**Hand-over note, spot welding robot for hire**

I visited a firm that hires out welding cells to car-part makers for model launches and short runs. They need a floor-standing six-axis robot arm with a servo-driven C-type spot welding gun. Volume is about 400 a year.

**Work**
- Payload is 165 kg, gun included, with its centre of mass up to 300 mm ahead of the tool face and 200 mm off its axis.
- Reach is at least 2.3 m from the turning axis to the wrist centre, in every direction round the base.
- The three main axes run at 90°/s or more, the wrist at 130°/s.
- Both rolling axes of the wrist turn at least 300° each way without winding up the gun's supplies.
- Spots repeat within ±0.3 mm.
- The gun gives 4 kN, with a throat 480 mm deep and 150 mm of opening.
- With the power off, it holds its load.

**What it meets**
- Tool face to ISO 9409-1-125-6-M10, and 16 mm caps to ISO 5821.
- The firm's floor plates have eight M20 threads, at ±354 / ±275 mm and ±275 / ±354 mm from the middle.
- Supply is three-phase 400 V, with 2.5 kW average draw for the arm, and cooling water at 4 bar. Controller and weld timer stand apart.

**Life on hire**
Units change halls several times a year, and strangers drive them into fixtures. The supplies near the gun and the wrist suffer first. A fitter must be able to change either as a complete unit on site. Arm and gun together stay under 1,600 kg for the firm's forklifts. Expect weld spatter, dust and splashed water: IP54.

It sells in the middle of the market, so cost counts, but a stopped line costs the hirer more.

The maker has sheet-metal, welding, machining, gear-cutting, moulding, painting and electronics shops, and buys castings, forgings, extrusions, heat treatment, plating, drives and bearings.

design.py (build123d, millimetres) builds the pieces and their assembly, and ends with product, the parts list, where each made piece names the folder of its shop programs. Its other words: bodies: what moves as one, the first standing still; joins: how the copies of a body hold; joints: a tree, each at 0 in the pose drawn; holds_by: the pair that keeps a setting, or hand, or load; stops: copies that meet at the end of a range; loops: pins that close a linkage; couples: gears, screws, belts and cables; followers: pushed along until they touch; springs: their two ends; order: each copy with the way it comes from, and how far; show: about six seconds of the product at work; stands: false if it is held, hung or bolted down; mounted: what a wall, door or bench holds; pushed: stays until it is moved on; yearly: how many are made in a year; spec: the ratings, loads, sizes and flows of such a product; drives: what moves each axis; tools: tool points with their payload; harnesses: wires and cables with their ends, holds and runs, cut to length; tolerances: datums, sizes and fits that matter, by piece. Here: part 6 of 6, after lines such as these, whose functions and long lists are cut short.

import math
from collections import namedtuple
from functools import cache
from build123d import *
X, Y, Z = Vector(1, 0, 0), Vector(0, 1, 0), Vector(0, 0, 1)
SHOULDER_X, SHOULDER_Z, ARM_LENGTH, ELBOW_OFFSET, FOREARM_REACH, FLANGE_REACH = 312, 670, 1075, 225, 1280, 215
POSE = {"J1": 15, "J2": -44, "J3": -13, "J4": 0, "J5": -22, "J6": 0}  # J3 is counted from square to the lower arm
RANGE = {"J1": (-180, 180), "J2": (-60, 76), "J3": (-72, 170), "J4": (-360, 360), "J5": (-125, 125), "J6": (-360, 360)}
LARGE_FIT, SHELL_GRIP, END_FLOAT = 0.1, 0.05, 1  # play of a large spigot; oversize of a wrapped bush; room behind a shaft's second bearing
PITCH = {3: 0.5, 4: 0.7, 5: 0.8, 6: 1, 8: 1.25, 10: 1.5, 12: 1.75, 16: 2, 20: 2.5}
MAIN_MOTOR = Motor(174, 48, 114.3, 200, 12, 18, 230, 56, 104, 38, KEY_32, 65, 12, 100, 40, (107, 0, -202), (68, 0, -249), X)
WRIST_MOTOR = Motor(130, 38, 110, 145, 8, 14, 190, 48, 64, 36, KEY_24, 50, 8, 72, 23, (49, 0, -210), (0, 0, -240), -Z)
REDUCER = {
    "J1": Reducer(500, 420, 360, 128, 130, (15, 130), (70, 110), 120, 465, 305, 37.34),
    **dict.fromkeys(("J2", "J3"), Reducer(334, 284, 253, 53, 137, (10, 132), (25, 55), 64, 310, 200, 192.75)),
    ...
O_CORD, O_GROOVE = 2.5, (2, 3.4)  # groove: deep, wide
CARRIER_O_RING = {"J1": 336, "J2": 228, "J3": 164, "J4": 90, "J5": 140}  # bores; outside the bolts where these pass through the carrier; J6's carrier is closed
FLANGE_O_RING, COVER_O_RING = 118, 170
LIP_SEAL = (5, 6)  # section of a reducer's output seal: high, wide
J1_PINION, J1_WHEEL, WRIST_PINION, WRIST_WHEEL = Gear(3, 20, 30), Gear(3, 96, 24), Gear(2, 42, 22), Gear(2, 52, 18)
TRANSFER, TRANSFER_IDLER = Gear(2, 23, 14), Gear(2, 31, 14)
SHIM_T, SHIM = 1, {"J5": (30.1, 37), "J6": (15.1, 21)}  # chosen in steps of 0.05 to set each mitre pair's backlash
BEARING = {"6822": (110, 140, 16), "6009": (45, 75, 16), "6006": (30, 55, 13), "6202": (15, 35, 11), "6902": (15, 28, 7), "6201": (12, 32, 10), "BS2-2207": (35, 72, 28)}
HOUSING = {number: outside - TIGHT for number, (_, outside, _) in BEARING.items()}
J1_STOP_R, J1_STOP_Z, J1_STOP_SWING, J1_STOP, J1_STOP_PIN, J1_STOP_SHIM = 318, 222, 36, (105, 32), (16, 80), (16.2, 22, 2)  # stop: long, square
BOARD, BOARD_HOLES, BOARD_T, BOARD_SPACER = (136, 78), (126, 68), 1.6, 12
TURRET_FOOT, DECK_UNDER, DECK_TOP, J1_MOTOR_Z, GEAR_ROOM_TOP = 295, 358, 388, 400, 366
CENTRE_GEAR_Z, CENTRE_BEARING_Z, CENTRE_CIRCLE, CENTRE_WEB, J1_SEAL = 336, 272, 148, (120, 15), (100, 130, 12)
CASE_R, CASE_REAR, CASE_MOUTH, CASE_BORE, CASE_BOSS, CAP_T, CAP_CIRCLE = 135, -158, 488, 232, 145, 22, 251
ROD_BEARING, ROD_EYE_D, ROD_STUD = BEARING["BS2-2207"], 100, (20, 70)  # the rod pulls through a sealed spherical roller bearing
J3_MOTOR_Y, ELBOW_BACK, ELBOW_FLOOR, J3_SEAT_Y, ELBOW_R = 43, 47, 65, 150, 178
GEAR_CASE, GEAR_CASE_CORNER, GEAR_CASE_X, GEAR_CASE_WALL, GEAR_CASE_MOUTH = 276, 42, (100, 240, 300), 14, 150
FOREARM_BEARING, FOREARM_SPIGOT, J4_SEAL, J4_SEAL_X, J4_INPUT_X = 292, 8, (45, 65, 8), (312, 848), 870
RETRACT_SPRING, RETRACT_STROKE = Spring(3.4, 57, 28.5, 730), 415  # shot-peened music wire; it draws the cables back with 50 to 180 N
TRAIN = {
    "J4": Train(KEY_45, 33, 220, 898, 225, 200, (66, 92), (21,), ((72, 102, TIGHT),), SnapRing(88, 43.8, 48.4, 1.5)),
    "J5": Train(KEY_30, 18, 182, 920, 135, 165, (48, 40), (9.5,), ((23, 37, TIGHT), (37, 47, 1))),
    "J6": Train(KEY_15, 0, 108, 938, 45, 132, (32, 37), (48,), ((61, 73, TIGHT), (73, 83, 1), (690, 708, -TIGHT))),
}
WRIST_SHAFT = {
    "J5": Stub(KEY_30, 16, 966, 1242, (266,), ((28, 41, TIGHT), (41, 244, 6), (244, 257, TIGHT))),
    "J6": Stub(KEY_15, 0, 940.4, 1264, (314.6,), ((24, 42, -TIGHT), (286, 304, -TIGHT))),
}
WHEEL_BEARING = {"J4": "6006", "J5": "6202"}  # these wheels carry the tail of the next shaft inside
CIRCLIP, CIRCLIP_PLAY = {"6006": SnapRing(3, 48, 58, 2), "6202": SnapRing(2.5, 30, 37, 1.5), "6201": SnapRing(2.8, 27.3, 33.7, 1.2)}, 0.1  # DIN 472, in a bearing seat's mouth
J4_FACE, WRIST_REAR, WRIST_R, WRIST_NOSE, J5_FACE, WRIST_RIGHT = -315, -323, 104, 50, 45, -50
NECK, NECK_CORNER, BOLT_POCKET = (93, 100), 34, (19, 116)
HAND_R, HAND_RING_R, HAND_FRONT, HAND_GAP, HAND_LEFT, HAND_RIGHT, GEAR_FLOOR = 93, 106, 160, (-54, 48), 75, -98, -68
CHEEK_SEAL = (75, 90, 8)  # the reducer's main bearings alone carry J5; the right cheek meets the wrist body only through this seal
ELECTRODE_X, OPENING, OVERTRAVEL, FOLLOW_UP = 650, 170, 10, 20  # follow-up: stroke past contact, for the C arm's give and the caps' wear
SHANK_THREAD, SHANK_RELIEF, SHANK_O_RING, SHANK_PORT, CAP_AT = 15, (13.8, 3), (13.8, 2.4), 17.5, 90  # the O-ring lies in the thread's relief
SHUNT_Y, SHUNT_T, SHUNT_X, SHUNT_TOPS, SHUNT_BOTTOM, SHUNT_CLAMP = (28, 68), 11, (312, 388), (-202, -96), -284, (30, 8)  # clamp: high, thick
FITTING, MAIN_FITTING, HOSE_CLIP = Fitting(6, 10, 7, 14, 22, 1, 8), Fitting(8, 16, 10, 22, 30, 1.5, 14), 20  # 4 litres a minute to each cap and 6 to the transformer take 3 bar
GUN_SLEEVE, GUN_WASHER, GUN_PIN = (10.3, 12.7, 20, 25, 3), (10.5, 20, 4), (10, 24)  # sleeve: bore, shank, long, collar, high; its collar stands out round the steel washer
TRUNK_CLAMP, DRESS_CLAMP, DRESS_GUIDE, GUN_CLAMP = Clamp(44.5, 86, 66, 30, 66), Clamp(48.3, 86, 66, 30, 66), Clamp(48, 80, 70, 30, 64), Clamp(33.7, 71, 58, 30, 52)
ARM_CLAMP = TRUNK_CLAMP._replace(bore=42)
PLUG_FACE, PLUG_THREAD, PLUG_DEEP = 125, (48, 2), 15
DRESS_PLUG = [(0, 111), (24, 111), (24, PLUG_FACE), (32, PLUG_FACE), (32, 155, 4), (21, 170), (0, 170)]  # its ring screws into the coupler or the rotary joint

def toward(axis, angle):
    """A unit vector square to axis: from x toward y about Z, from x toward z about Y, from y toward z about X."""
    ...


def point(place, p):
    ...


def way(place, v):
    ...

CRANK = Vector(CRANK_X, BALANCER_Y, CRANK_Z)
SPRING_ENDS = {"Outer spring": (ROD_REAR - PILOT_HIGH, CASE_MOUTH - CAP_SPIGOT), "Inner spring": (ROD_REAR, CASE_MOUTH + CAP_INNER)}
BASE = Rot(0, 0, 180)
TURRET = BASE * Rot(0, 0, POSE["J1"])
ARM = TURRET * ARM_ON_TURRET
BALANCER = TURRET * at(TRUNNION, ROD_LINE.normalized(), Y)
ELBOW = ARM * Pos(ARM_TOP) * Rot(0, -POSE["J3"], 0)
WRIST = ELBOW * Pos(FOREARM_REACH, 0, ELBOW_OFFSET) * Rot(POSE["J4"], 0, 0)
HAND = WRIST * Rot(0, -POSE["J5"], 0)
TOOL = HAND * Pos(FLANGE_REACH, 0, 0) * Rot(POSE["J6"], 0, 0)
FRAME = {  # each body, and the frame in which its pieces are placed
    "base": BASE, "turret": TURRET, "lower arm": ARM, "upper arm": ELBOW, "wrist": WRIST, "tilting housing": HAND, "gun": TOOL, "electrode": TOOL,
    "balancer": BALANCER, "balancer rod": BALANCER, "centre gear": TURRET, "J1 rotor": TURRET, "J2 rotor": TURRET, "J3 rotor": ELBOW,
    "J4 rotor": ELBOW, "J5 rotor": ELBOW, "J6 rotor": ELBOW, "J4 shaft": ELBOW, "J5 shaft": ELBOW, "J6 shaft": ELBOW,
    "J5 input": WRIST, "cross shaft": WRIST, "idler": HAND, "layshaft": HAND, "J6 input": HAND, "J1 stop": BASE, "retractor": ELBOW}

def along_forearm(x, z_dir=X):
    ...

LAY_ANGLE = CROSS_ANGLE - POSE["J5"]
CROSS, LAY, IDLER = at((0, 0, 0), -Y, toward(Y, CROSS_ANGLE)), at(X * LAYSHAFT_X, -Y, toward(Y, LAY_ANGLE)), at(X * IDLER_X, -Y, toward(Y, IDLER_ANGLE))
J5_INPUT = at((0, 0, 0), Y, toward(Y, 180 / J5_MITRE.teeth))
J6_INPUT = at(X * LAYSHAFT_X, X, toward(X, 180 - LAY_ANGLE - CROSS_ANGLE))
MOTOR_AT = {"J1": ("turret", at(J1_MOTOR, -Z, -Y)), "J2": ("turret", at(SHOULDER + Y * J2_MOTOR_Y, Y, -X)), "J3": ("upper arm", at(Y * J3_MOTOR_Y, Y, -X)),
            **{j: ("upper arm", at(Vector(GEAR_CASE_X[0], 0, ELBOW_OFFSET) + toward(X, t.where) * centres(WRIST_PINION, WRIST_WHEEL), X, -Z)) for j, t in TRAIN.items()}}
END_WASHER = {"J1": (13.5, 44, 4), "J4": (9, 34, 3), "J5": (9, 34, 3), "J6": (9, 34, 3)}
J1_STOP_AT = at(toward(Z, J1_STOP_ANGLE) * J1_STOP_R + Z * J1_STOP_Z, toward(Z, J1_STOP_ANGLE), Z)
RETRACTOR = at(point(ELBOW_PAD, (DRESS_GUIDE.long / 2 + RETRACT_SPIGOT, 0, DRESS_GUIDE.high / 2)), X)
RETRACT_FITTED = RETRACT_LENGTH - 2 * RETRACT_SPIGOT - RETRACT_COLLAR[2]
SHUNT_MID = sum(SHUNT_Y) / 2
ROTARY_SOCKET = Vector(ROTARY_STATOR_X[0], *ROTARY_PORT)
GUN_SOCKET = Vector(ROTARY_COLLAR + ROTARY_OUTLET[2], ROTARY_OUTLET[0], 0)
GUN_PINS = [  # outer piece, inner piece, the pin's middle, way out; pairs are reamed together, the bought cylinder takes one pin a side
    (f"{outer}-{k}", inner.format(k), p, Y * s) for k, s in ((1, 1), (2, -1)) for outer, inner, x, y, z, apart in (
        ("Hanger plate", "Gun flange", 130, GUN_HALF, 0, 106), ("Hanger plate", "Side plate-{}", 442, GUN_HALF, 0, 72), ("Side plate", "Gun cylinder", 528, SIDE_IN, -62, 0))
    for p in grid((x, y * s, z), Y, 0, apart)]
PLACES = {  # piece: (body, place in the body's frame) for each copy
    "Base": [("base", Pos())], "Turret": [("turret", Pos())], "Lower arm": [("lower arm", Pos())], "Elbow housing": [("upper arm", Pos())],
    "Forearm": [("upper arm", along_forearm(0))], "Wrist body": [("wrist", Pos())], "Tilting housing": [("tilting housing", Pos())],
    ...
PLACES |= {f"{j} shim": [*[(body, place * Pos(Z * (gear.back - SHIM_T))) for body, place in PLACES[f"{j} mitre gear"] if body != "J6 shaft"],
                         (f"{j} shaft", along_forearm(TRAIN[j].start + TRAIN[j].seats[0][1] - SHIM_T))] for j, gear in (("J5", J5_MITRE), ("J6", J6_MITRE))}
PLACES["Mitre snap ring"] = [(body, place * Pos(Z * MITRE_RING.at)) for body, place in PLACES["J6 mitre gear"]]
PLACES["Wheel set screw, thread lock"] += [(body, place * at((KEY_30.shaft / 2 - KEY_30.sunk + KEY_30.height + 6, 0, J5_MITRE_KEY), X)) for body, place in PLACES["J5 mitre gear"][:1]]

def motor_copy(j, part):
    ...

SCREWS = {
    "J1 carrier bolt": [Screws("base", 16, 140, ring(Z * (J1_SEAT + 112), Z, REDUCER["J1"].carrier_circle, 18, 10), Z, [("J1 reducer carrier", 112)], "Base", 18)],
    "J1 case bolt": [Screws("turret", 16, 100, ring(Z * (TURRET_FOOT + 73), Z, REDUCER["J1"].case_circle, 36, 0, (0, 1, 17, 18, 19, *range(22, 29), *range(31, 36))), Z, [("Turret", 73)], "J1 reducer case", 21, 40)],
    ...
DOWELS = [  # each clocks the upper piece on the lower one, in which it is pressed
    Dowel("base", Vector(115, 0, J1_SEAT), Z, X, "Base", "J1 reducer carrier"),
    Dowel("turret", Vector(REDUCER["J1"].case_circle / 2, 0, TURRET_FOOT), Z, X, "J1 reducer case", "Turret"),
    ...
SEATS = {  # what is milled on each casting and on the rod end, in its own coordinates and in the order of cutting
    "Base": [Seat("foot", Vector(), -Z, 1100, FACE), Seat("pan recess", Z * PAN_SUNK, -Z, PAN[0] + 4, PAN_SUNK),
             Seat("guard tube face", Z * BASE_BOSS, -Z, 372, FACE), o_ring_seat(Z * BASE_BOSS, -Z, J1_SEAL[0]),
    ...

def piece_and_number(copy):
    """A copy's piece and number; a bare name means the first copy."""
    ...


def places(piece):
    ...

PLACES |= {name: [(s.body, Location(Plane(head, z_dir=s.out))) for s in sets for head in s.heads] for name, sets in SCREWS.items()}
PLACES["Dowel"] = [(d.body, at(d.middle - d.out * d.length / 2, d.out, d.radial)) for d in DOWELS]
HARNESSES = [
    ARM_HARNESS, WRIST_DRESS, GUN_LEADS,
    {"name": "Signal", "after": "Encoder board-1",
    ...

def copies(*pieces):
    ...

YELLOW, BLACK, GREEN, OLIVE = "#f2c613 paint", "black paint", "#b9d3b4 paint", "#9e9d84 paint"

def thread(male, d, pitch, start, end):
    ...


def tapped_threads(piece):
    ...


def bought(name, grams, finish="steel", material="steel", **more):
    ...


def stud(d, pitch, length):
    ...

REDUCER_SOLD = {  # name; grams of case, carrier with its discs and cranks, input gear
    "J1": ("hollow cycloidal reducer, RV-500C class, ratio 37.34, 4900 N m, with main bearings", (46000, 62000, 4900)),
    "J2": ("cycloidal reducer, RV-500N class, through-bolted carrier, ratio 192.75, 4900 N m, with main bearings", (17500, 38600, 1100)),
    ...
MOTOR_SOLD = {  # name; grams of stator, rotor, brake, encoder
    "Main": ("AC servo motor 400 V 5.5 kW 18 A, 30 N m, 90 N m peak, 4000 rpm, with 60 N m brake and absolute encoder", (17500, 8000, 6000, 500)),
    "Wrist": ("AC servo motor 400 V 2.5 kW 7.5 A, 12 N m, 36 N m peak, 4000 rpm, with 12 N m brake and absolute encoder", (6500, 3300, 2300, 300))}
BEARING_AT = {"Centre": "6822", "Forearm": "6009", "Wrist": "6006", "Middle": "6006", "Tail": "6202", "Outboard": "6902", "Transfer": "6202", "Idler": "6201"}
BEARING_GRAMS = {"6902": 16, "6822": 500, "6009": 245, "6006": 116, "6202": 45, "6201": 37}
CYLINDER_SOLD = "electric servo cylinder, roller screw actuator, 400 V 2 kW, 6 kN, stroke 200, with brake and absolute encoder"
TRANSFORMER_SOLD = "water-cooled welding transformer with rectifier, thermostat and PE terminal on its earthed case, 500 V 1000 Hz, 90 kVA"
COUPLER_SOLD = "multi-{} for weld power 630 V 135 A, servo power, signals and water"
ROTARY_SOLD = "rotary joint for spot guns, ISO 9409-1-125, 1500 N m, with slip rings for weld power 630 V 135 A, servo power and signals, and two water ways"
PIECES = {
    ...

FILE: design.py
    **{f"{j} reducer {part}": bought(name, g, YELLOW if part == "case" and j in ("J3", "J4", "J5", "J6") else "blackened steel")
       for j, (name, grams) in REDUCER_SOLD.items() for part, g in zip(("case", "carrier", "input"), grams)},
    **{f"{j} reducer seal": bought(f"rotary shaft seal {r.carrier}x{r.carrier + 2 * LIP_SEAL[0]}x{LIP_SEAL[1]} NBR", r.carrier // 5, "black rubber", "rubber NBR") for j, r in REDUCER.items()},
    **{f"{j} O-ring": {"bought": f"ORING {r.body - 2 * O_GROOVE[0]}x{O_CORD}"} for j, r in REDUCER.items()},
    **{f"{where} O-ring": {"bought": f"ORING {bore}x{O_CORD}"} for where, bore in (
        *((f"{j} carrier", bore) for j, bore in CARRIER_O_RING.items()), ("Flange", FLANGE_O_RING), ("Guard tube", J1_SEAL[0]), ("Forearm", GEAR_CASE_MOUTH), ("J5 cover", COVER_O_RING))},
    "Shank O-ring": {"bought": "ORING {}x{}".format(*SHANK_O_RING)},
    **{f"{size} motor {part}": bought(name, g, "steel" if part == "rotor" else BLACK) for size, (name, grams) in MOTOR_SOLD.items() for part, g in zip(("stator", "rotor", "brake", "encoder"), grams)},
    **{f"{where} bearing {part}": bought("ball bearing {}-2RS, {}x{}x{}".format(number, *BEARING[number]), round(BEARING_GRAMS[number] * share))
       for where, number in BEARING_AT.items() for part, share in (("inner", 0.35), ("outer", 0.65))},
    **{f"{j} key": bought(f"parallel key DIN 6885 {t.key.width}x{t.key.height}x{t.key.length}", round(t.key.width * t.key.height * t.key.length * 0.0072)) for j, t in TRAIN.items()},
    "J5 mitre gear": bought("hardened and ground mitre bevel gear, module 2.5, 28 teeth, bore 30", 330),
    "J6 mitre gear": bought("hardened and ground mitre bevel gear, module 2.5, 18 teeth, bore 15", 95),
    **{f"{j} shim": bought(f"shim ring DIN 988 {int(bore)} x {outside} x {SHIM_T}", round(bore / 11, 1)) for j, (bore, outside) in SHIM.items()},
    "J1 stop shim": bought("shim washer DIN 988 16 x 22, 2 thick or as the cast pocket needs", 2.7),
    "J4 snap ring": bought("snap ring SW 45", 4, "blackened steel", "spring steel", flexible=True),
    **{f"{where} circlip": bought(f"internal circlip DIN 472 {BEARING[number][1]} x {CIRCLIP[number].thick}", grams, "blackened steel", "spring steel", flexible=True)
       for where, number, grams in (("J4 wheel", "6006", 9), ("J5 wheel", "6202", 3.5), ("Idler", "6201", 2.3))},
    "Needle bearing": bought("needle roller bearing cage K15x19x13", 7),
    "Steady bearing": bought("sealed drawn cup needle bearing HK1514-2RS", 12),
    "Thrust bearing": bought("needle thrust bearing AXK1528 with washers LS1528 and AS1528 and a shim", 17),
    "Thrust washer": bought("plain thrust washer 15x24x1.5", 4, "bronze", "bronze"),
    "Guard tube seal": bought("rotary shaft seal 100x130x12 NBR", 90, "black rubber", "rubber NBR"),
    "J4 shaft seal": bought("rotary shaft seal 45x65x8 NBR", 20, "black rubber", "rubber NBR"),
    "Cheek seal": bought("rotary shaft seal {}x{}x{} NBR, with dust lip".format(*CHEEK_SEAL), 25, "black rubber", "rubber NBR"),
    "Wrist cap": bought("sealing end cap 75x7 NBR on steel", 45, "black rubber", "rubber NBR"),
    "Outboard cap": bought("sealing end cap 28x4 NBR on steel", 5, "black rubber", "rubber NBR"),
    "Mitre snap ring": bought("circlip DIN 471 15x1", 1, "blackened steel", "spring steel", flexible=True),
    "J5 snap ring": bought("circlip DIN 471 30x1.5", 3, "blackened steel", "spring steel", flexible=True),
    "Balancer plug": bought("vented end cap 80x8 NBR on steel", 50, "black rubber", "rubber NBR"),
    "Large end washer": bought("washer DIN 440 M12", 43), "Small end washer": bought("shaft end washer 9x34x3", 20), "Keeper washer": bought("washer ISO 7093 M5", 2),
    "Wheel set screw, thread lock": {"bought": "ISO4026 M5x6"}, "J1 stop pin": {"bought": "ISO2338 {}x{}".format(*J1_STOP_PIN)}, "Root washer": {"bought": "ISO7089 M12"}, "Dowel": bought("diamond-head dowel pin 10 m6 x 20, hardened and ground", 10),
    "Gasket limiter": bought("spacer washer 6.4x10x2", 0.7, "zinc steel"), "Earth washer": bought("toothed lock washer DIN 6797 A 5.3", 0.3, "zinc steel"),
    "Bond washer": bought("toothed lock washer DIN 6797 A 8.4", 0.8, "zinc steel"),
    "Power socket": bought("heavy-duty panel socket, size 16B, coded, with modules of 2 + 2 pins 70 A, 4 pins 40 A and 6 pins 16 A, 500 V", 320, "grey paint", "aluminium"),
    "Signal socket": bought("heavy-duty panel socket, size 16B, 40 pins, 250 V 10 A", 200, "grey paint", "aluminium"),
    "Battery box": bought("battery box for 4 D cells, with lid and lead", 130, "black plastic", "ABS"),
    "Battery lid": bought("lid of the battery box, with contact springs", 25, "black plastic", "ABS"),
    "Backup cell": bought("alkaline D cell LR20 1.5 V", 140),
    "Board spacer": bought("hexagon spacer M3x12, tapped through", 2, "brass", "brass", threads=[thread(False, 3, 0.5, (0, 0, 0), (0, 0, BOARD_SPACER))]),
    "J2 buffer": bought("urethane buffer 36x25 with M8 stud", 50, "#e0b020 plastic", "rubber", threads=stud(8, 1.25, 12)),  # urethane on a steel stud
    "J3 stop buffer": bought("urethane sleeve 50x58x36", 30, "black rubber", "rubber"),
    "Trunnion bush": bought("wrapped plain bearing bush 40x44x20", 40, "bronze", "bronze"),
    **{f"Rod end bearing {part}": bought("sealed spherical roller bearing BS2-2207-2RS, {}x{}x{}".format(*ROD_BEARING), grams) for part, grams in (("inner", 280), ("outer", 240))},
    "Rod end stud, thread lock": bought("stud bolt DIN 976-1 M{}x{}, class 10.9".format(*ROD_STUD), 145, "blackened steel",
                                        threads=stud(ROD_STUD[0], PITCH[ROD_STUD[0]], ROD_STUD[1])),  # the rod end is drawn on with 450 N m, against a key in the spring seat's bolt
    "Rod wiper": bought("rod wiper seal 50x58x5 NBR in a steel case", 12, "black rubber", "rubber NBR"),
    "Grease plug": bought("taper screw plug DIN 909 M10x1", 9, YELLOW, threads=stud(10, 1, 7)),
    "Drum plug": bought("taper screw plug DIN 909 M10x1", 9, "blackened steel", threads=stud(10, 1, 7)),
    "Grease nipple": bought("grease nipple DIN 71412 A M10x1", 9, "blackened steel", threads=stud(10, 1, 7)),
    "Gun bolt sleeve": bought("insulating flanged sleeve M10, glass epoxy", 3, "brown plastic", "phenolic laminate"),
    "Gun bolt washer": bought("hardened washer {}x{}x{}".format(*GUN_WASHER), 7), "Gun pin": bought("dowel pin with extractor thread ISO 8735 10 m6 x 24, hardened", 13),
    "Root sleeve": bought("glass epoxy tube 18 x 12.5, ground outside", 35, "brown plastic", "FR4"), "Root collar": bought("insulating washer M12, glass epoxy", 3, "brown plastic", "FR4"),
    "Root nut": bought("lock nut ISO 7040 M12, class 10", 19, "zinc steel", threads=[thread(False, 12, PITCH[12], (0, 0, 0), (0, 0, 14.9))]),
    "Holder bolt sleeve": bought("insulating flanged sleeve M5, glass epoxy", 2, "brown plastic", "phenolic laminate"),
    "Transformer": bought(TRANSFORMER_SOLD, 29000, GREEN, "copper"),  # its two insulated secondary pads lie flush in the underside, and its water runs inside
    "Transformer terminal box": bought(TRANSFORMER_SOLD, 1200, "black plastic", "PA6-GF30"),
    **{name: bought(CYLINDER_SOLD, grams, OLIVE, "aluminium") for name, grams in (("Gun cylinder", 14000), ("Gun cylinder cover", 1000), ("Gun cylinder brake", 4000))},
    "Gun cylinder rod": bought(CYLINDER_SOLD, 3000),
    "Gun cylinder encoder": bought(CYLINDER_SOLD, 1800, "#232b36 paint", "aluminium"),
    "Gun cylinder terminal box": bought(CYLINDER_SOLD, 600, "#232b44 paint", "aluminium"),
    "Shunt": bought("laminated copper shunt 40x11, 300 long, leaves of 0.1, with pressed ends and an insulating sleeve", 1200, "#4d3226 plastic", "copper"),
    "Electrode shank": bought("cap adaptor M16x1.5, ISO 5183 taper 12, 90 long, CuCrZr A2/2, 160 HV", 145, "silver", "copper CuCrZr", threads=[thread(True, 16, 1.5, (0, 0, -2.5), (0, 0, -10))]),
    "Electrode cap": bought("electrode cap ISO 5821 16x20, CuCrZr", 22, "copper", "copper"),
    "Water tube": bought("PTFE tube 5x4", 2, "white plastic", "PTFE"),
    "Holder plug": bought("socket screw plug DIN 906 M8x1 with thread sealant", 3, "brass", "brass", threads=stud(8, 1, 8)),
    "Hose fitting": bought("push-in fitting M10x1 for 8 mm hose", 14, "brass", "brass", threads=stud(FITTING.thread, FITTING.pitch, FITTING.stud)),
    "Swivel fitting": bought("push-in swivel elbow M10x1 for 8 mm hose", 28, "brass", "brass", threads=stud(FITTING.thread, FITTING.pitch, FITTING.stud)),
    "Main hose fitting": bought("push-in fitting M16x1.5 for 14 mm hose", 48, "brass", "brass", threads=stud(MAIN_FITTING.thread, MAIN_FITTING.pitch, MAIN_FITTING.stud)),
    "Hose clip": bought("hose clip 16, screw-on", 4, "black plastic", "PA6"),
    "Dress clamp": bought("split block clamp DIN 3015, 48.3", 95, "black plastic", "PA6"),
    "Rotary joint rotor": bought(ROTARY_SOLD, 4800, BLACK, "aluminium", threads=[thread(False, *PLUG_THREAD, GUN_SOCKET, GUN_SOCKET - X * PLUG_DEEP)]),
    "Rotary joint stator": bought(ROTARY_SOLD, 2900, BLACK, "aluminium", threads=[thread(False, *PLUG_THREAD, ROTARY_SOCKET, ROTARY_SOCKET + X * PLUG_DEEP)]),
    "Dress guide": bought("split sliding holder for dress packs, 48, with flare and tube spigot", 125, "black plastic", "PA6"),
    "Retract collar": bought("split swivel collar for dress sleeves, 42, with spring cup", 90, "black plastic", "PA6"),
    **{name: bought(f"split block clamp DIN 3015, {GUN_CLAMP.bore}", 80, "black plastic", "PA6") for name in ("Gun clamp", "Supply clamp")},
    **{name: bought(f"split block clamp DIN 3015, {ARM_CLAMP.bore}", 135, "black plastic", "PA6") for name in ("Elbow clamp", "Arm clamp")},
    "Axis clamp": bought(f"split block clamp DIN 3015, {TRUNK_CLAMP.bore}", 130, "black plastic", "PA6"),
    "Dress coupler": bought(COUPLER_SOLD.format("coupler"), 900, "black plastic", "PA6-GF30", threads=[thread(False, *PLUG_THREAD, Z * PLUG_FACE, Z * (PLUG_FACE - PLUG_DEEP))]),
    "Angled dress coupler": bought(COUPLER_SOLD.format("coupler with its angled plug"), 1300, "black plastic", "PA6-GF30"),
    "Dress inlet": bought(COUPLER_SOLD.format("coupler with flange and snap-in contacts"), 700, "black plastic", "PA6-GF30"),
    "Dress plug": bought(COUPLER_SOLD.format("plug"), 500, "black plastic", "PA6-GF30", threads=[thread(True, *PLUG_THREAD, Z * PLUG_FACE, Z * DRESS_PLUG[0][1])]),
}
for name in PIECES:
    if tapped_threads(name):
        PIECES[name]["threads"] = PIECES[name].get("threads", []) + tapped_threads(name)
for size, motor in (("Main", MAIN_MOTOR), ("Wrist", WRIST_MOTOR)):
    PIECES[f"{size} motor rotor"]["threads"] = [thread(False, motor.end_screw, PITCH[motor.end_screw], Z * motor.reach, Z * (motor.reach - 26))]


def put(frame, out, travel, *names):
    """A step of the order; a bare name means the first copy."""
    return {"put": [n if n[0] == "@" else "{}-{}".format(*piece_and_number(n)) for n in names], "from": way(frame, out), "travel": travel}


def lead_in(frame, copy, *moves):
    """A step with several straight moves, from the copy's place outward."""
    return {"put": [copy], "path": [way(frame, move) for move in moves]}


def put_each(piece, travel, out=Z, only=None):
    """Each copy comes along its own axis."""
    return [put(place, out, travel, f"{piece}-{k}") for k, place in enumerate(places(piece), 1) if only is None or k in only]


def fasten(name, *only):
    """A step for each set of these screws."""
    steps, done = [], 0
    for k, s in enumerate(SCREWS[name], 1):
        if not only or k in only:
            steps.append(put(FRAME[s.body], s.out, s.length + s.sunk + 5, *copies(name)[done:done + len(s.heads)]))
        done += len(s.heads)
    return steps


def fasten_round(name, pocket=0):
    """Screws on a neck come in from the side, one by one."""
    s = SCREWS[name][0]
    middle = sum(s.heads, Vector()) / len(s.heads)
    return [lead_in(FRAME[s.body], copy, s.out * (s.length + pocket + 5), (head - middle) * 2) for copy, head in zip(copies(name), s.heads)]


def rings(where, k=1):
    return f"{where} bearing inner-{k}", f"{where} bearing outer-{k}"


def group(name, *steps):
    return {"group": name, "steps": list(steps)}


def reducer_unit(j, *more):
    """A reducer with its seal and O-rings, made ready on the bench."""
    place = places(f"{j} reducer case")[0]
    return group(f"{j} reducer", {"put": copies(f"{j} reducer case", f"{j} reducer carrier", *([f"{j} reducer input"] if j in TRAIN else []))}, put(place, -Z, 40, f"{j} reducer seal"),
                 put(place, -Z if j == "J5" else Z, 80, f"{j} O-ring"), *([put(place, -Z, 30, f"{j} carrier O-ring")] if j in CARRIER_O_RING else []), *more)


def mount_motor(j):
    body, place = MOTOR_AT[j]
    frame, k = FRAME[body] * place, list(MOTOR_AT).index(j) + 1
    gear = [put(frame, Z, 80, f"{j} reducer input")] if j not in END_WASHER else [put(frame, Z, 80, f"{j} pinion"), put(frame, Z, 20, f"Small end washer-{k - 3}" if j in TRAIN else "Large end washer")]
    return [group(f"{j} motor", {"put": [motor_copy(j, part) for part in ("stator", "rotor", "brake", "encoder")]}, put(frame, Z, 80, f"Flange O-ring-{k}"), *gear, *fasten(f"{j} end screw, thread lock")),
            put(frame, -Z, 300, f"@{j} motor"), *(fasten("Wrist motor screw, thread lock", k - 3) if j in TRAIN else fasten("Main motor screw, thread lock", k))]


def key(j, k):
    return put_each(f"{j} key", 12, X, [k])[0]


def dowel(k):
    return put_each("Dowel", 30, Z, [k])[0]


def set_screws(*only):
    return put_each("Wheel set screw, thread lock", 50, only=only)


def mitre_ring(k):
    return put_each("Mitre snap ring", 12, -Z, [k])[0]


def pin(into):
    return put_each("Gun pin", 40, only=[k for k, (_, inner, _, _) in enumerate(GUN_PINS, 1) if inner.startswith(into)])


ORDER = [
    # base and J1
    {"put": ["Base-1"]}, put(BASE, -Z, 160, "Guard tube O-ring"), put(BASE, -Z, 420, "Guard tube"), *fasten("Guard tube screw, thread lock"), *put_each("Guard tube liner", 40, only=[2]),
    put(BASE, -Z, 150, "Cable bracket-1"), *fasten("Bracket screw, thread lock", 1), dowel(1),
    put(BASE, -Z, 160, "Earth washer-2"), *fasten("Earth screw", 2), *put_each("Base pan", 30), *fasten("Pan screw, thread lock"),
    put(BASE, Z, 90, "J1 stop"), put(BASE, Z, 70, *copies("J1 stop shim")), *put_each("J1 stop pin", 100),
    reducer_unit("J1"), put(BASE, Z, 260, "@J1 reducer"), *fasten("J1 carrier bolt"), dowel(2),
    group("centre gear", {"put": ["J1 reducer input-1"]}, put(BASE, Z, 60, "Centre gear"), *fasten("Centre gear screw, thread lock"), put(BASE, -Z, 30, *rings("Centre")), put(BASE, Z, 30, *rings("Centre", 2))),
    put(BASE, Z, 160, "@centre gear"), group("turret", {"put": ["Turret-1"]}, put(BASE, -Z, 130, "Guard tube seal")), put(BASE, Z, 160, "@turret"), *fasten("J1 case bolt"), *mount_motor("J1"),
    *put_each("Guard tube liner", 40, only=[1]), put(TURRET, Z, 30, "Axis bracket"), *fasten("Axis bracket screw, thread lock"), *put_each("Axis clamp", 30), *fasten("Axis clamp screw"),
    *put_each("Cable bracket", 30, only=[2]), *fasten("Bracket screw, thread lock", 2), *put_each("J2 buffer", 20),
    # lower arm and J2
    reducer_unit("J2"),
    group("lower arm", {"put": ["Lower arm-1"]},
          *put_each("Arm clamp", 260), *fasten("Arm clamp screw"), put(ARM, -Y, 40, "J3 stop pin"), *fasten("J3 stop bolt"), put(ARM, -Y, 40, "J3 stop buffer"), dowel(3), dowel(4),
          put(ARM, -Y, 60, "@J2 reducer"), *fasten("J2 carrier bolt")),
    put(TURRET, Y, 700, "@lower arm"), *fasten("J2 case bolt"), *mount_motor("J2"),
    # balancer, closed in a press; it is pinned on with the arm upright and jack screws behind its spring seat
    group("guide tube", {"put": ["Guide tube-1"]}, *put_each("Guide bush", 50, -Z)),
    group("balancer cap", {"put": ["Balancer cap-1"]}, put(BALANCER, -Z, 30, "@guide tube"), *fasten("Guide tube screw, thread lock"), put(BALANCER, Z, 20, "Rod wiper")),
    group("rod end", {"put": ["Rod end-1"]}, put(BALANCER, X, 40, *rings("Rod end")), *put_each("Grease nipple", 25, only=[7])),
    group("balancer rod", {"put": ["Balancer rod-1"]}, put(BALANCER, -Z, 30, "Spring seat"), *fasten("Spring seat bolt, thread lock")),
    group("balancer", {"put": ["Balancer case-1"]}, *put_each("Trunnion bush", 30, -Z), put(BALANCER, Z, 660, "@balancer rod"), put(BALANCER, Z, 820, "Outer spring"), put(BALANCER, Z, 820, "Inner spring"),
          put(BALANCER, Z, 540, "@balancer cap"), *fasten("Balancer cap bolt"), put(BALANCER, Z, 50, "Rod end stud, thread lock"), put(BALANCER, Z, 50, "@rod end"), put(BALANCER, -Z, 30, "Balancer plug")),
    put(BALANCER, -Z, 1000, "@balancer"), *put_each("Trunnion pin", 70), *fasten("Trunnion screw, thread lock"), *put_each("Crank pin", 170), *fasten("Crank pin screw, thread lock"),
    # elbow and J3
    reducer_unit("J3"),
    group("elbow", {"put": ["Elbow housing-1"]}, dowel(5), put(ELBOW, Y, 150, "@J3 reducer"), *fasten("J3 case bolt")),
    put(ELBOW, -Y, 300, "@elbow"), *fasten("J3 carrier bolt"), *mount_motor("J3"),
    # forearm and wrist, on the bench
    reducer_unit("J4", dowel(6)),
    reducer_unit("J5", put(WRIST, -Y, 40, "J5 shim-2"), lead_in(WRIST * J5_INPUT, "J5 key-3", X * 5, Z * -40), put(WRIST, -Y, 40, "J5 mitre gear-2"), put(WRIST, -Y, 20, "J5 snap ring")),
    reducer_unit("J6", put(HAND, -X, 40, "J6 shim-3"), lead_in(HAND * J6_INPUT, "J6 key-5", X * 4, Z * -30), put(HAND, -X, 40, "J6 mitre gear-4"), mitre_ring(4)),
    group("J4 shaft", {"put": ["J4 shaft-1"]}, put(ELBOW, -X, 100, "J4 snap ring"), put(ELBOW, -X, 100, *rings("Forearm"))),
    group("J5 shaft", {"put": ["J5 shaft-1"]}, put(ELBOW, X, 140, "Steady bearing-1"), put(ELBOW, -X, 50, "J5 shim-3"), put(ELBOW, -X, 50, *rings("Middle"))),
    group("J6 shaft", {"put": ["J6 shaft-1"]}, put(ELBOW, -X, 60, "J6 shim-4"), put(ELBOW, -X, 60, *rings("Tail"))),
    group("J5 wrist shaft", {"put": ["J5 wrist shaft-1"]}, put(ELBOW, -X, 30, "Steady bearing-2"), put(ELBOW, X, 30, "Needle bearing"), put(ELBOW, X, 50, *rings("Wrist", 2)), put(ELBOW, X, 40, "J5 shim-1"),
          key("J5", 2), put(ELBOW, X, 40, "J5 mitre gear-1"), *set_screws(4), put(ELBOW, X, 40, "Thrust bearing")),
    group("J6 wrist shaft", {"put": ["J6 wrist shaft-1"]}, key("J6", 2), put(ELBOW, X, 40, "J6 mitre gear-1"), mitre_ring(1)),
    group("cross shaft", {"put": ["Cross shaft housing-1"]}, put(WRIST, Y, 50, *rings("Transfer", 2)), put(WRIST, -Y, 80, "Transfer shaft-1"), put(WRIST, Y, 50, "Bearing spacer-1"),
          put(WRIST, Y, 40, *rings("Transfer")), put(WRIST, Y, 30, "J6 shim-1"), key("J6", 3), put(WRIST, Y, 30, "J6 mitre gear-2"), mitre_ring(2)),
    group("tilting housing", {"put": ["Tilting housing-1"]}, put(HAND, -Y, 80, *rings("Transfer", 3)), put(HAND, -Y, 70, "Bearing spacer-2"), put(HAND, -Y, 70, "Inner spacer"), put(HAND, -Y, 60, *rings("Transfer", 4)),
          *put_each("Keeper washer", 40, only=(2, 3)), *fasten("Bearing keeper screw, thread lock", 1), put(HAND, -Y, 100, "Transfer shaft-2"), lead_in(HAND, "J6 shim-2", Y * 19, X * 100),
          lead_in(HAND, "J6 key-4", toward(Y, LAY_ANGLE) * 4, Y * 25, X * 80), lead_in(HAND, "J6 mitre gear-3", Y * 19, X * 100), lead_in(HAND, "Mitre snap ring-3", Y * 8, X * 100)),
    # the J4 shaft passes its two seals with a fitting sleeve over its spline
    group("forearm", {"put": ["Forearm-1"]}, put(ELBOW, -X, 50, "J4 shaft seal-1"), put(ELBOW, X, 90, "J4 shaft seal-2"), put(ELBOW, -X, 640, "@J4 shaft"),
          *put_each("Keeper washer", 20, only=(4, 5, 6)), *fasten("Bearing keeper screw, thread lock", 2), key("J4", 1), put(ELBOW, -X, 110, "J4 wheel"),
          put(ELBOW, X, 100, "@J4 reducer"), *fasten("J4 case bolt"),
          put(ELBOW, -X, 760, "@J5 shaft"), put(ELBOW, -X, 40, "J4 wheel circlip"), key("J5", 1), put(ELBOW, -X, 90, "J5 wheel"),
          put(ELBOW, -X, 820, "@J6 shaft"), put(ELBOW, -X, 50, "J5 wheel circlip"), key("J6", 1), put(ELBOW, -X, 50, "J6 wheel"), *set_screws(1, 2, 3),
          group("wrist body", {"put": ["Wrist body-1"]}, put(WRIST, X, 420, "@J5 wrist shaft"), put(WRIST, -X, 50, *rings("Wrist")), put(WRIST, X, 440, "@J6 wrist shaft"), put(WRIST, -X, 30, "Thrust washer"),
                put(WRIST, -X, 30, "J6 coupling"), put(WRIST, -X, 70, "J5 coupling"), put(WRIST, X, 60, "Wrist cap")),
          put(WRIST, X, 90, "@wrist body"), *fasten_round("J4 carrier bolt", BOLT_POCKET[1]),
          put(HAND, X, 260, "@tilting housing"), put(HAND, Y, 100, "@J5 reducer"), *fasten("J5 carrier bolt"), put(HAND, Y, 20, "J5 cover O-ring"), put(HAND, Y, 30, "J5 cover"), *fasten("J5 case bolt"),
          put(HAND, -Y, 60, "Cheek seal"), put(HAND, -Y, 110, "@cross shaft"), *fasten("Cross housing screw, thread lock"), put(HAND, -Y, 50, "Idler pin"), *fasten("Idler screw, thread lock"),
          group("idler", {"put": ["Idler gear-1"]}, put(HAND, -Y, 20, *rings("Idler")), put(HAND, -Y, 20, "Idler circlip")), put(HAND, -Y, 40, "@idler"),
          put(HAND, -Y, 20, "Keeper washer"), *fasten("Bearing keeper screw, thread lock", 3),
          put(HAND, -Y, 20, "Gear cover"), *fasten("Gear cover screw, thread lock"), put(HAND, X, 80, "@J6 reducer"), *fasten("J6 case bolt"), dowel(9), put(TOOL, X, 30, "Tool flange"), *fasten("J6 carrier bolt, thread lock"), dowel(7)),
    put(ELBOW, X, 30, "Forearm O-ring"), put(ELBOW, X, 260, "@forearm"), *fasten_round("Forearm bolt"), put(ELBOW, -X, 30, *rings("Outboard")), put(ELBOW, -X, 20, "Outboard cap"),
    *mount_motor("J4"), *mount_motor("J5"), *mount_motor("J6"),
    *put_each("Grease plug", 25), *put_each("Grease nipple", 25, only=(1, 2, 3, 4, 5, 6, 8, 9, 10)), *put_each("Drum plug", 25), *put_each("Zero plate", 20), *fasten("Zero plate screw, thread lock"),
    # the gun is built on the bench, and slid onto its flange as a unit
    *[group(f"shank {k}", {"put": [f"Electrode shank-{k}"]}, *put_each("Shank O-ring", 30, -Z, [k])) for k in (1, 2)],
    group("moving electrode", {"put": ["Moving holder-1"]}, put(TOOL, -Z, 40, "Water tube-1"), put(TOOL, -Z, 130, "@shank 1"), put(TOOL, -Z, 20, "Electrode cap-1"),
          put(TOOL, -Z, 160, *copies("Holder bolt sleeve"))),
    group("fixed electrode", {"put": ["Fixed holder-1"]}, put(TOOL, -X, 12, *copies("Holder plug")), put(TOOL, Z, 40, "Water tube-2"), put(TOOL, Z, 130, "@shank 2"), put(TOOL, Z, 20, "Electrode cap-2")),
    group("gun head", {"put": copies(*(name for name, piece in PIECES.items() if piece.get("bought") == CYLINDER_SOLD))}, put(TOOL, -Z, 20, "Holder insulator"), put(TOOL, -Z, 30, "@moving electrode"),
          *fasten("Moving holder bolt, thread lock"), put(TOOL, Y, 30, "Side plate-1"), put(TOOL, -Y, 90, "Side plate-2"), *fasten("Cylinder screw, thread lock"), *pin("Gun cylinder")),
    group("shunt", {"put": ["Shunt bar-1"]}, put(TOOL, -X, 30, "Shunt"), put(TOOL, Y, 60, "Shunt clamp-2"), *fasten("Shunt screw", 2)),

    group("gun", {"put": copies("Transformer", "Transformer terminal box")}, put(TOOL, -Z, 30, "Fixed conductor", "Moving conductor"), *fasten("Conductor screw"), *put_each("Bond washer", 20), *fasten("Bond screw"),
          *put_each("Hanger plate", 30), *fasten("Hanger screw, thread lock", 2, 5), put(TOOL, X, 200, "@gun head"), *fasten("Hanger screw, thread lock", 3, 6), *pin("Side plate"),
          put(TOOL, -Z, 130, *copies("Root insulator")), put(TOOL, -Z, 130, "Root block"), put(TOOL, -Z, 130, "Root shim"),
          put(TOOL, Y, 100, "@shunt"), put(TOOL, Y, 60, "Shunt clamp-1"), *fasten("Shunt screw", 1, 3), put(TOOL, -Z, 300, "C arm"),
          *put_each("Root sleeve", 160), *put_each("Root collar", 20), *put_each("Root washer", 20), *fasten("Root bolt"), *put_each("Root nut", 30),
          put(TOOL, X, 130, "@fixed electrode"), *fasten("Fixed holder bolt"),
          put(TOOL, Y, 30, "Manifold upright"), *fasten("Upright screw, thread lock"), put(TOOL, Z, 150, "Water manifold"), *fasten("Manifold screw, thread lock"),
          *put_each("Hose fitting", 20), *put_each("Swivel fitting", 20), *put_each("Main hose fitting", 20), *put_each("Hose clip", 20), *fasten("Hose clip screw, thread lock")),
    group("gun flange", {"put": ["Gun flange-1"]}, dowel(8)),
    group("rotary joint", {"put": copies("Rotary joint rotor", "Rotary joint stator")}, dowel(10)),
    put(TOOL, X, 30, "@rotary joint"), put(TOOL, X, 50, "Insulating disc"), put(TOOL, X, 50, "@gun flange"), put(TOOL, X, 150, *copies("Gun bolt sleeve")), put(TOOL, X, 150, *copies("Gun bolt washer")), *fasten("Gun bolt, thread lock"),
    put(HAND, -Y, 100, "Torque stay"), *fasten("Stay root screw, thread lock"), *fasten("Stay screw, thread lock"),
    put(TOOL, X, 150, "@gun"), put(TOOL, Z, 180, *copies("Head shim")), *pin("Gun flange"), *fasten("Hanger screw, thread lock", 1, 4),
    # harness fittings and the connector panel
    put(TURRET, Y, 30, *copies("Conduit bracket")), *fasten("Conduit bracket screw, thread lock"),
    *put_each("Dress clamp", 30), *put_each("Angled dress coupler", 80), *put_each("Dress coupler", 80), *fasten("Dress clamp screw"), *put_each("Dress inlet", 60), *fasten("Inlet screw"),
    *[step for clamp in ("Supply clamp", "Elbow clamp", "Gun clamp", "Dress guide") for step in (*put_each(clamp, 30), *fasten(f"{clamp} screw"))],
    # the wrist dress comes with its spring and collar on it, and is laid into the split guides; the tube's halves close round it last
    group("retractor", {"put": ["Retract collar-1"]}, put(ELBOW, X, 140, "Retract spring")), put(ELBOW, -Y, 80, "@retractor"), *put_each("Dress plug", 30),
    *put_each("Retract tube", 40, Y), *fasten("Retract tube screw"), *put_each("Cable bracket", 30, only=[3]), *fasten("Bracket screw, thread lock", 3),
    group("panel", {"put": ["Connector panel-1"]}, put(BASE, -X, 30, *copies("Power socket", "Signal socket", "Battery box")), *fasten("Socket screw"), put(BASE, X, 20, "Earth washer"), *fasten("Earth screw", 1),
          put(BASE, X, 20, *copies("Board spacer")), *fasten("Spacer screw"), put(BASE, X, 20, "Encoder board"), *fasten("Board screw")),
    put(BASE, -X, 40, "Panel gasket"), put(BASE, -X, 20, *copies("Gasket limiter")), put(BASE, -X, 80, "@panel"), *fasten("Panel screw"), put(BASE, -X, 80, *copies("Backup cell")), put(BASE, -X, 20, "Battery lid"), *fasten("Lid screw"),
]

PRESSED = [
    ("Centre bearing inner-1", "J1 reducer input"), ("Centre bearing inner-2", "J1 reducer input"), ("Centre bearing outer-1", "J1 reducer carrier"), ("Rod end bearing outer", "Rod end"), ("J1 stop pin", "Base"),
    ("Forearm bearing inner", "J4 shaft"), ("Forearm bearing outer", "Forearm"), *[(f"Wrist bearing {part}-{k}", seat) for part, seat in (("inner", "J5 wrist shaft"), ("outer", "Wrist body")) for k in (1, 2)],
    *[(f"Transfer bearing inner-{k}", f"Transfer shaft-{(k + 1) // 2}") for k in (1, 2, 3, 4)],
    *[(f"Transfer bearing outer-{k}", "Cross shaft housing" if k < 3 else "Tilting housing") for k in (1, 2, 3, 4)],
    ("Tail bearing inner", "J6 shaft"), ("Tail bearing outer", "J5 wheel"), ("Steady bearing-1", "J5 shaft"), ("Steady bearing-2", "J5 wrist shaft"), ("Idler pin", "Tilting housing"),
    ("Idler bearing inner", "Idler pin"), ("Idler bearing outer", "Idler gear"), ("Middle bearing inner", "J5 shaft"), ("Middle bearing outer", "J4 wheel"), ("Outboard bearing outer", "Elbow housing"),
    *[(f"{j} reducer seal", f"{j} reducer case") for j in POSE], ("Guard tube seal", "Turret"), *[(seal, "Forearm") for seal in copies("J4 shaft seal")], ("Cheek seal", "Tilting housing"),
    ("Wrist cap", "Wrist body"), ("Outboard cap", "Elbow housing"), ("Balancer plug", "Balancer case"),
    *[(liner, "Guard tube") for liner in copies("Guard tube liner")], ("Rod wiper", "Balancer cap"), ("J3 stop buffer", "J3 stop pin"), *[(copy, piece) for copy, row in zip(copies("Gun pin"), GUN_PINS) for piece in row[:2]],
    *[(bush, "Balancer case") for bush in copies("Trunnion bush")], *[(bush, "Guide tube") for bush in copies("Guide bush")], *zip(copies("Dowel"), (d.lower for d in DOWELS)),
    *zip(copies("Water tube"), ("Moving holder", "Fixed holder")),
    *zip(copies("Electrode cap"), copies("Electrode shank")),  # self-holding tapers, which the weld force seats
]
MITRE_SHAFTS = ("J6 wrist shaft", "Transfer shaft-1", "Transfer shaft-2", "J6 reducer input")
BONDED = [
    # retaining compound takes up the play; keys and splines carry the torque. The upper centre bearing and the outboard bearing find their places before it sets.
    ("J5 mitre gear-1", "J5 wrist shaft"), ("J5 mitre gear-2", "J5 reducer input"), ("Centre bearing outer-2", "Turret"), ("Outboard bearing inner", "J6 shaft"),
    *zip(copies("J6 mitre gear"), MITRE_SHAFTS), *[(f"{j} coupling", f"{j} wrist shaft") for j in WRIST_SHAFT],
    # flange sealant, which only seals: screws hold these two
    ("Gear cover", "Tilting housing"), ("Cross shaft housing", "Wrist body"),
]
CLAMPED = [("Angled dress coupler", "Dress clamp-2"), ("Dress coupler", "Dress clamp-4"), ("Fixed holder", "C arm")]
SNAPPED = [("J4 snap ring", "J4 shaft"), ("J5 snap ring", "J5 reducer input"), ("Idler circlip", "Idler gear"), *[(f"{j} wheel circlip", f"{j} wheel") for j in WHEEL_BEARING], *zip(copies("Mitre snap ring"), MITRE_SHAFTS)]


def hinge(name, on, moves, frame, axis):
    span = {"range": [end - POSE[name] for end in RANGE[name]]} if name in RANGE else {}
    return {"name": name, "type": "hinge", "on": on, "moves": moves, "at": frame.position, "axis": way(frame, axis), **span}


def mesh(follows, drive, ratio, follower, driver, **more):
    return {"follows": follows, "drive": drive, "ratio": ratio, "between": ["{}-{}".format(*piece_and_number(n)) for n in (follower, driver)], **more}


def through_reducer(follows, j, sign=1):
    return mesh(follows, j, sign * REDUCER[j].ratio, f"{j} reducer input", f"{j} reducer carrier", unit=True)


def drive(j, rated, peak, speed, **more):
    return {"joint": j, "by": [motor_copy(j, "stator"), motor_copy(j, "rotor")], "rated": rated, "peak": peak, "speed": speed, "brake": True, **more}


DATUMS = {  # a point on the face on which a casting seats, and one in the register that centres it
    "Turret": [Vector(260, 0, TURRET_FOOT), Vector(REDUCER["J1"].body / 2, 0, TURRET_FOOT + 12)],
    "Elbow housing": [Vector(GEAR_CASE_X[2], 95, ELBOW_OFFSET), Vector(GEAR_CASE_X[2] - 7, GEAR_CASE_MOUTH / 2, ELBOW_OFFSET)],
    "Forearm": [Vector(95, 0, GEAR_CASE_X[2]), Vector((GEAR_CASE_MOUTH - LARGE_FIT) / 2, 0, GEAR_CASE_X[2] - 4)],
    "Wrist body": [Vector(J4_FACE, 45, 0), Vector(J4_FACE - 4, REDUCER["J4"].carrier / 2, 0)],
    "Tilting housing": [Vector(-102, HAND_LEFT, 0), Vector(-REDUCER["J5"].body / 2, HAND_LEFT - 12, 0)]}


def seat_tolerances(piece):
    """The registers and bearing seats of a casting are held to IT7, and to a place that keeps the gears' backlash."""
    seats = [s for s in SEATS[piece] if (s.lead or s.d in HOUSING.values()) and not s.island]
    datums, place = ({"datums": DATUMS[piece]}, {"position": 0.14}) if piece in DATUMS else ({}, {})
    return {"general": "ISO 2768-mK", **datums, "features": [{"at": s.floor + s.out * s.rise / 2, "d": s.d, "size": "JS7" if s.d in HOUSING.values() else "H7", **place} for s in seats]}


# Water runs from the coupler through the manifold to both electrodes and the transformer side by side; the electrodes' own passages are named
ELECTRODE_WATER = [{"of": "water", "bar": 4, "in": point(places("Swivel fitting")[k], Z * -9), "out": point(places("Swivel fitting")[k + 1], Z * -9)} for k in (0, 2)]
WELD = [{"move": {"gun stroke": OPENING - 2}, "seconds": 0.6}, {"move": {"gun stroke": 60}, "seconds": 0.4}]
product = {
    "name": "Six-axis spot welding robot arm with servo C gun",
    "yearly": 400,
    "pieces": PIECES,
    "bodies": {body: [f"{piece}-{k}" for piece, all_places in PLACES.items() for k, (on, _) in enumerate(all_places, 1) if on == body] for body in FRAME},
    "joins": [["{}-{}".format(*piece_and_number(n)) for n in pair] + [how] for how, pairs in (("press", PRESSED), ("glue", BONDED), ("clamp", CLAMPED), ("snap", SNAPPED)) for pair in pairs],
    "joints": [
        hinge("J1", "base", "turret", TURRET * Pos(Z * TURRET_FOOT), Z), hinge("J2", "turret", "lower arm", ARM, Y), hinge("J3", "lower arm", "upper arm", ELBOW * Pos(Y * J3_SEAT_Y), -Y),
        hinge("J4", "upper arm", "wrist", WRIST * Pos(X * J4_FACE), X), hinge("J5", "wrist", "tilting housing", HAND, -Y), hinge("J6", "tilting housing", "gun", TOOL, X),
        {"name": "gun stroke", "type": "slide", "on": "gun", "moves": "electrode", "at": point(TOOL, X * ELECTRODE_X), "axis": way(TOOL, -Z), "range": [-OVERTRAVEL, OPENING]},
        hinge("balancer swing", "turret", "balancer", BALANCER, X) | {"range": [-20, 3]},
        hinge("J1 stop", "base", "J1 stop", BASE * J1_STOP_AT, Z) | {"range": [-2 * J1_STOP_SWING, 0]},  # it lies on one lip of its pocket until the turret's dog throws it over
        {"name": "retractor", "type": "slide", "on": "upper arm", "moves": "retractor", "at": (ELBOW * RETRACTOR).position, "axis": way(ELBOW, X), "range": [0, RETRACT_STROKE], "holds_by": "load"},
        {"name": "balancer stroke", "type": "slide", "on": "balancer", "moves": "balancer rod", "at": point(BALANCER, Z * CASE_MOUTH), "axis": way(BALANCER, Z), "range": [-57, 66]},
        hinge("centre gear", "turret", "centre gear", TURRET * Pos(Z * CENTRE_GEAR_Z), Z),
        *[hinge(f"{j} rotor", body, f"{j} rotor", FRAME[body] * place, Z) for j, (body, place) in MOTOR_AT.items()],
        # the J5 and J6 shafts and the cross shaft run in the wrist body and in one another; each is hinged on a link that shares its axis
        hinge("J4 shaft", "upper arm", "J4 shaft", ELBOW * along_forearm(FOREARM_BEARING), Z), hinge("J5 shaft", "upper arm", "J5 shaft", WRIST, X), hinge("J6 shaft", "upper arm", "J6 shaft", WRIST, X),
        hinge("J5 input", "tilting housing", "J5 input", WRIST, Y), hinge("cross shaft", "tilting housing", "cross shaft", WRIST, -Y), hinge("idler", "tilting housing", "idler", HAND * IDLER, Z),
        hinge("layshaft", "tilting housing", "layshaft", HAND * LAY, Z), hinge("J6 input", "tilting housing", "J6 input", HAND * J6_INPUT, Z)],
    "loops": [{"between": ["balancer rod", "lower arm"], "at": point(ARM, CRANK), "axis": way(ARM, Y)}],
    "couples": [
        through_reducer("centre gear", "J1"), mesh("J1 rotor", "centre gear", J1_WHEEL.teeth / J1_PINION.teeth, "J1 pinion", "Centre gear"),
        through_reducer("J2 rotor", "J2"), through_reducer("J3 rotor", "J3", -1), through_reducer("J4 shaft", "J4"), through_reducer("J5 input", "J5"), through_reducer("J6 input", "J6"),
        # the mitre pairs in the wrist body are differentials: the J5 shaft turns with J4 too, the J6 shaft with J4 and J5; each names one driver
        # the J5 input's 121 turns are counted on the tilting housing: on the wrist body they are 120, which its mitre pair passes on 1:1
        mesh("J5 shaft", "J5 input", 1 - 1 / REDUCER["J5"].ratio, "J5 mitre gear-1", "J5 mitre gear-2", planet=True), mesh("layshaft", "J6 input", -1, "J6 mitre gear-3", "J6 mitre gear-4"),
        mesh("idler", "layshaft", -TRANSFER.teeth / TRANSFER_IDLER.teeth, "Idler gear", "Transfer shaft-2"),
        mesh("cross shaft", "idler", -TRANSFER_IDLER.teeth / TRANSFER.teeth, "Transfer shaft-1", "Idler gear"),
        mesh("J6 shaft", "cross shaft", 1, "J6 mitre gear-1", "J6 mitre gear-2", planet=True),
        *[mesh(f"{j} rotor", f"{j} shaft", -WRIST_WHEEL.teeth / WRIST_PINION.teeth, f"{j} pinion", f"{j} wheel") for j in TRAIN]],
    "stops": [{"joint": "gun stroke", "at": OPENING, "between": copies("Electrode cap")}, {"joint": "gun stroke", "at": -OVERTRAVEL, "between": ["Gun cylinder rod-1", "Gun cylinder-1"]},
              *[{"joint": "J1 stop", "at": end, "between": ["J1 stop-1", "Base-1"]} for end in (0, -2 * J1_STOP_SWING)],
              *[{"joint": "retractor", "at": end, "between": ["Retract collar-1", guide]} for end, guide in zip((0, RETRACT_STROKE), copies("Dress guide"))]],
    "followers": [{"joint": "J1 stop", "between": ["J1 stop-1", "Turret-1"], "pushed": True}],
    # the balancer's springs bear on the spring seat and the cap
    "springs": [{"copy": f"{name}-1", "from": ["balancer rod", point(BALANCER, Z * rear)], "to": ["balancer", point(BALANCER, Z * front)]} for name, (rear, front) in SPRING_ENDS.items()]
    + [{"copy": "Shunt-1", "from": ["gun", point(TOOL, (SHUNT_X[0] + SHUNT_T / 2, SHUNT_MID, SHUNT_TOPS[0]))],
        "to": ["electrode", point(TOOL, (SHUNT_X[1] - SHUNT_T / 2, SHUNT_MID, SHUNT_TOPS[1]))]},  # the shunt's foils bend with the stroke, but press on nothing
       {"copy": "Retract spring-1", "from": ["retractor", places("Retract spring")[0].position], "to": ["upper arm", point(places("Retract spring")[0], Z * RETRACT_FITTED)]}],
    # rated: the motor's torque through the gearing at 80%, or the reducer's rating if that is less; peak: within the reducer's. The balancer takes up to 6000 N m off J2.
    "drives": [drive("J1", 4300, 9800, 110), drive("J2", 4600, 12250, 110), drive("J3", 4600, 12250, 110), drive("J4", 1000, 2500, 150),
               drive("J5", 1000, 2500, 150, **{"with": "J4"}), drive("J6", 600, 1500, 220, **{"with": "J5"}),  # J6's motor turns with J4 as well
               {"joint": "gun stroke", "by": ["Gun cylinder-1", "Gun cylinder rod-1"], "rated": 4500, "peak": 6000, "speed": 300, "brake": True}],
    "tools": [{"on": "Tool flange-1", "at": TOOL.position, "payload_kg": 165}],  # the 110 kg gun is part of this load, not carried on top of it
    "harnesses": HARNESSES,
    "order": ORDER,
    "show": [{"move": {"J1": -35, "J2": 70, "J3": 20, "J4": 0, "J5": 41, "J6": 0}, "seconds": 1.4}, *WELD,
             {"move": {"J1": 10, "J2": 55, "J3": 15, "J4": 45, "J5": 0, "J6": 45}, "seconds": 1.2}, *WELD,
             {"move": {**dict.fromkeys(POSE, 0), "gun stroke": 0}, "seconds": 1.4}],
    "tolerances": {**{piece: seat_tolerances(piece) for piece in SEATS},
                   "together": [["Hanger plate", "Gun flange"], ["Hanger plate", "Side plate"], ["Side plate", "Root block"], ["Root block", "C arm"], ["Side plate", "C arm"]]},
    "stands": False,
    "mounted": ["Base-1"],
    # IP54 is that of the motors, plugs and grease rooms; the base drains past its pan and is open through J1
    "spec": {"grams": 1170000 + 100000, "volts": 400, "watts": 2500, "ip": 54, "flows": ELECTRODE_WATER, "mates": [["Tool flange-1", "PCD 125"]]},
}
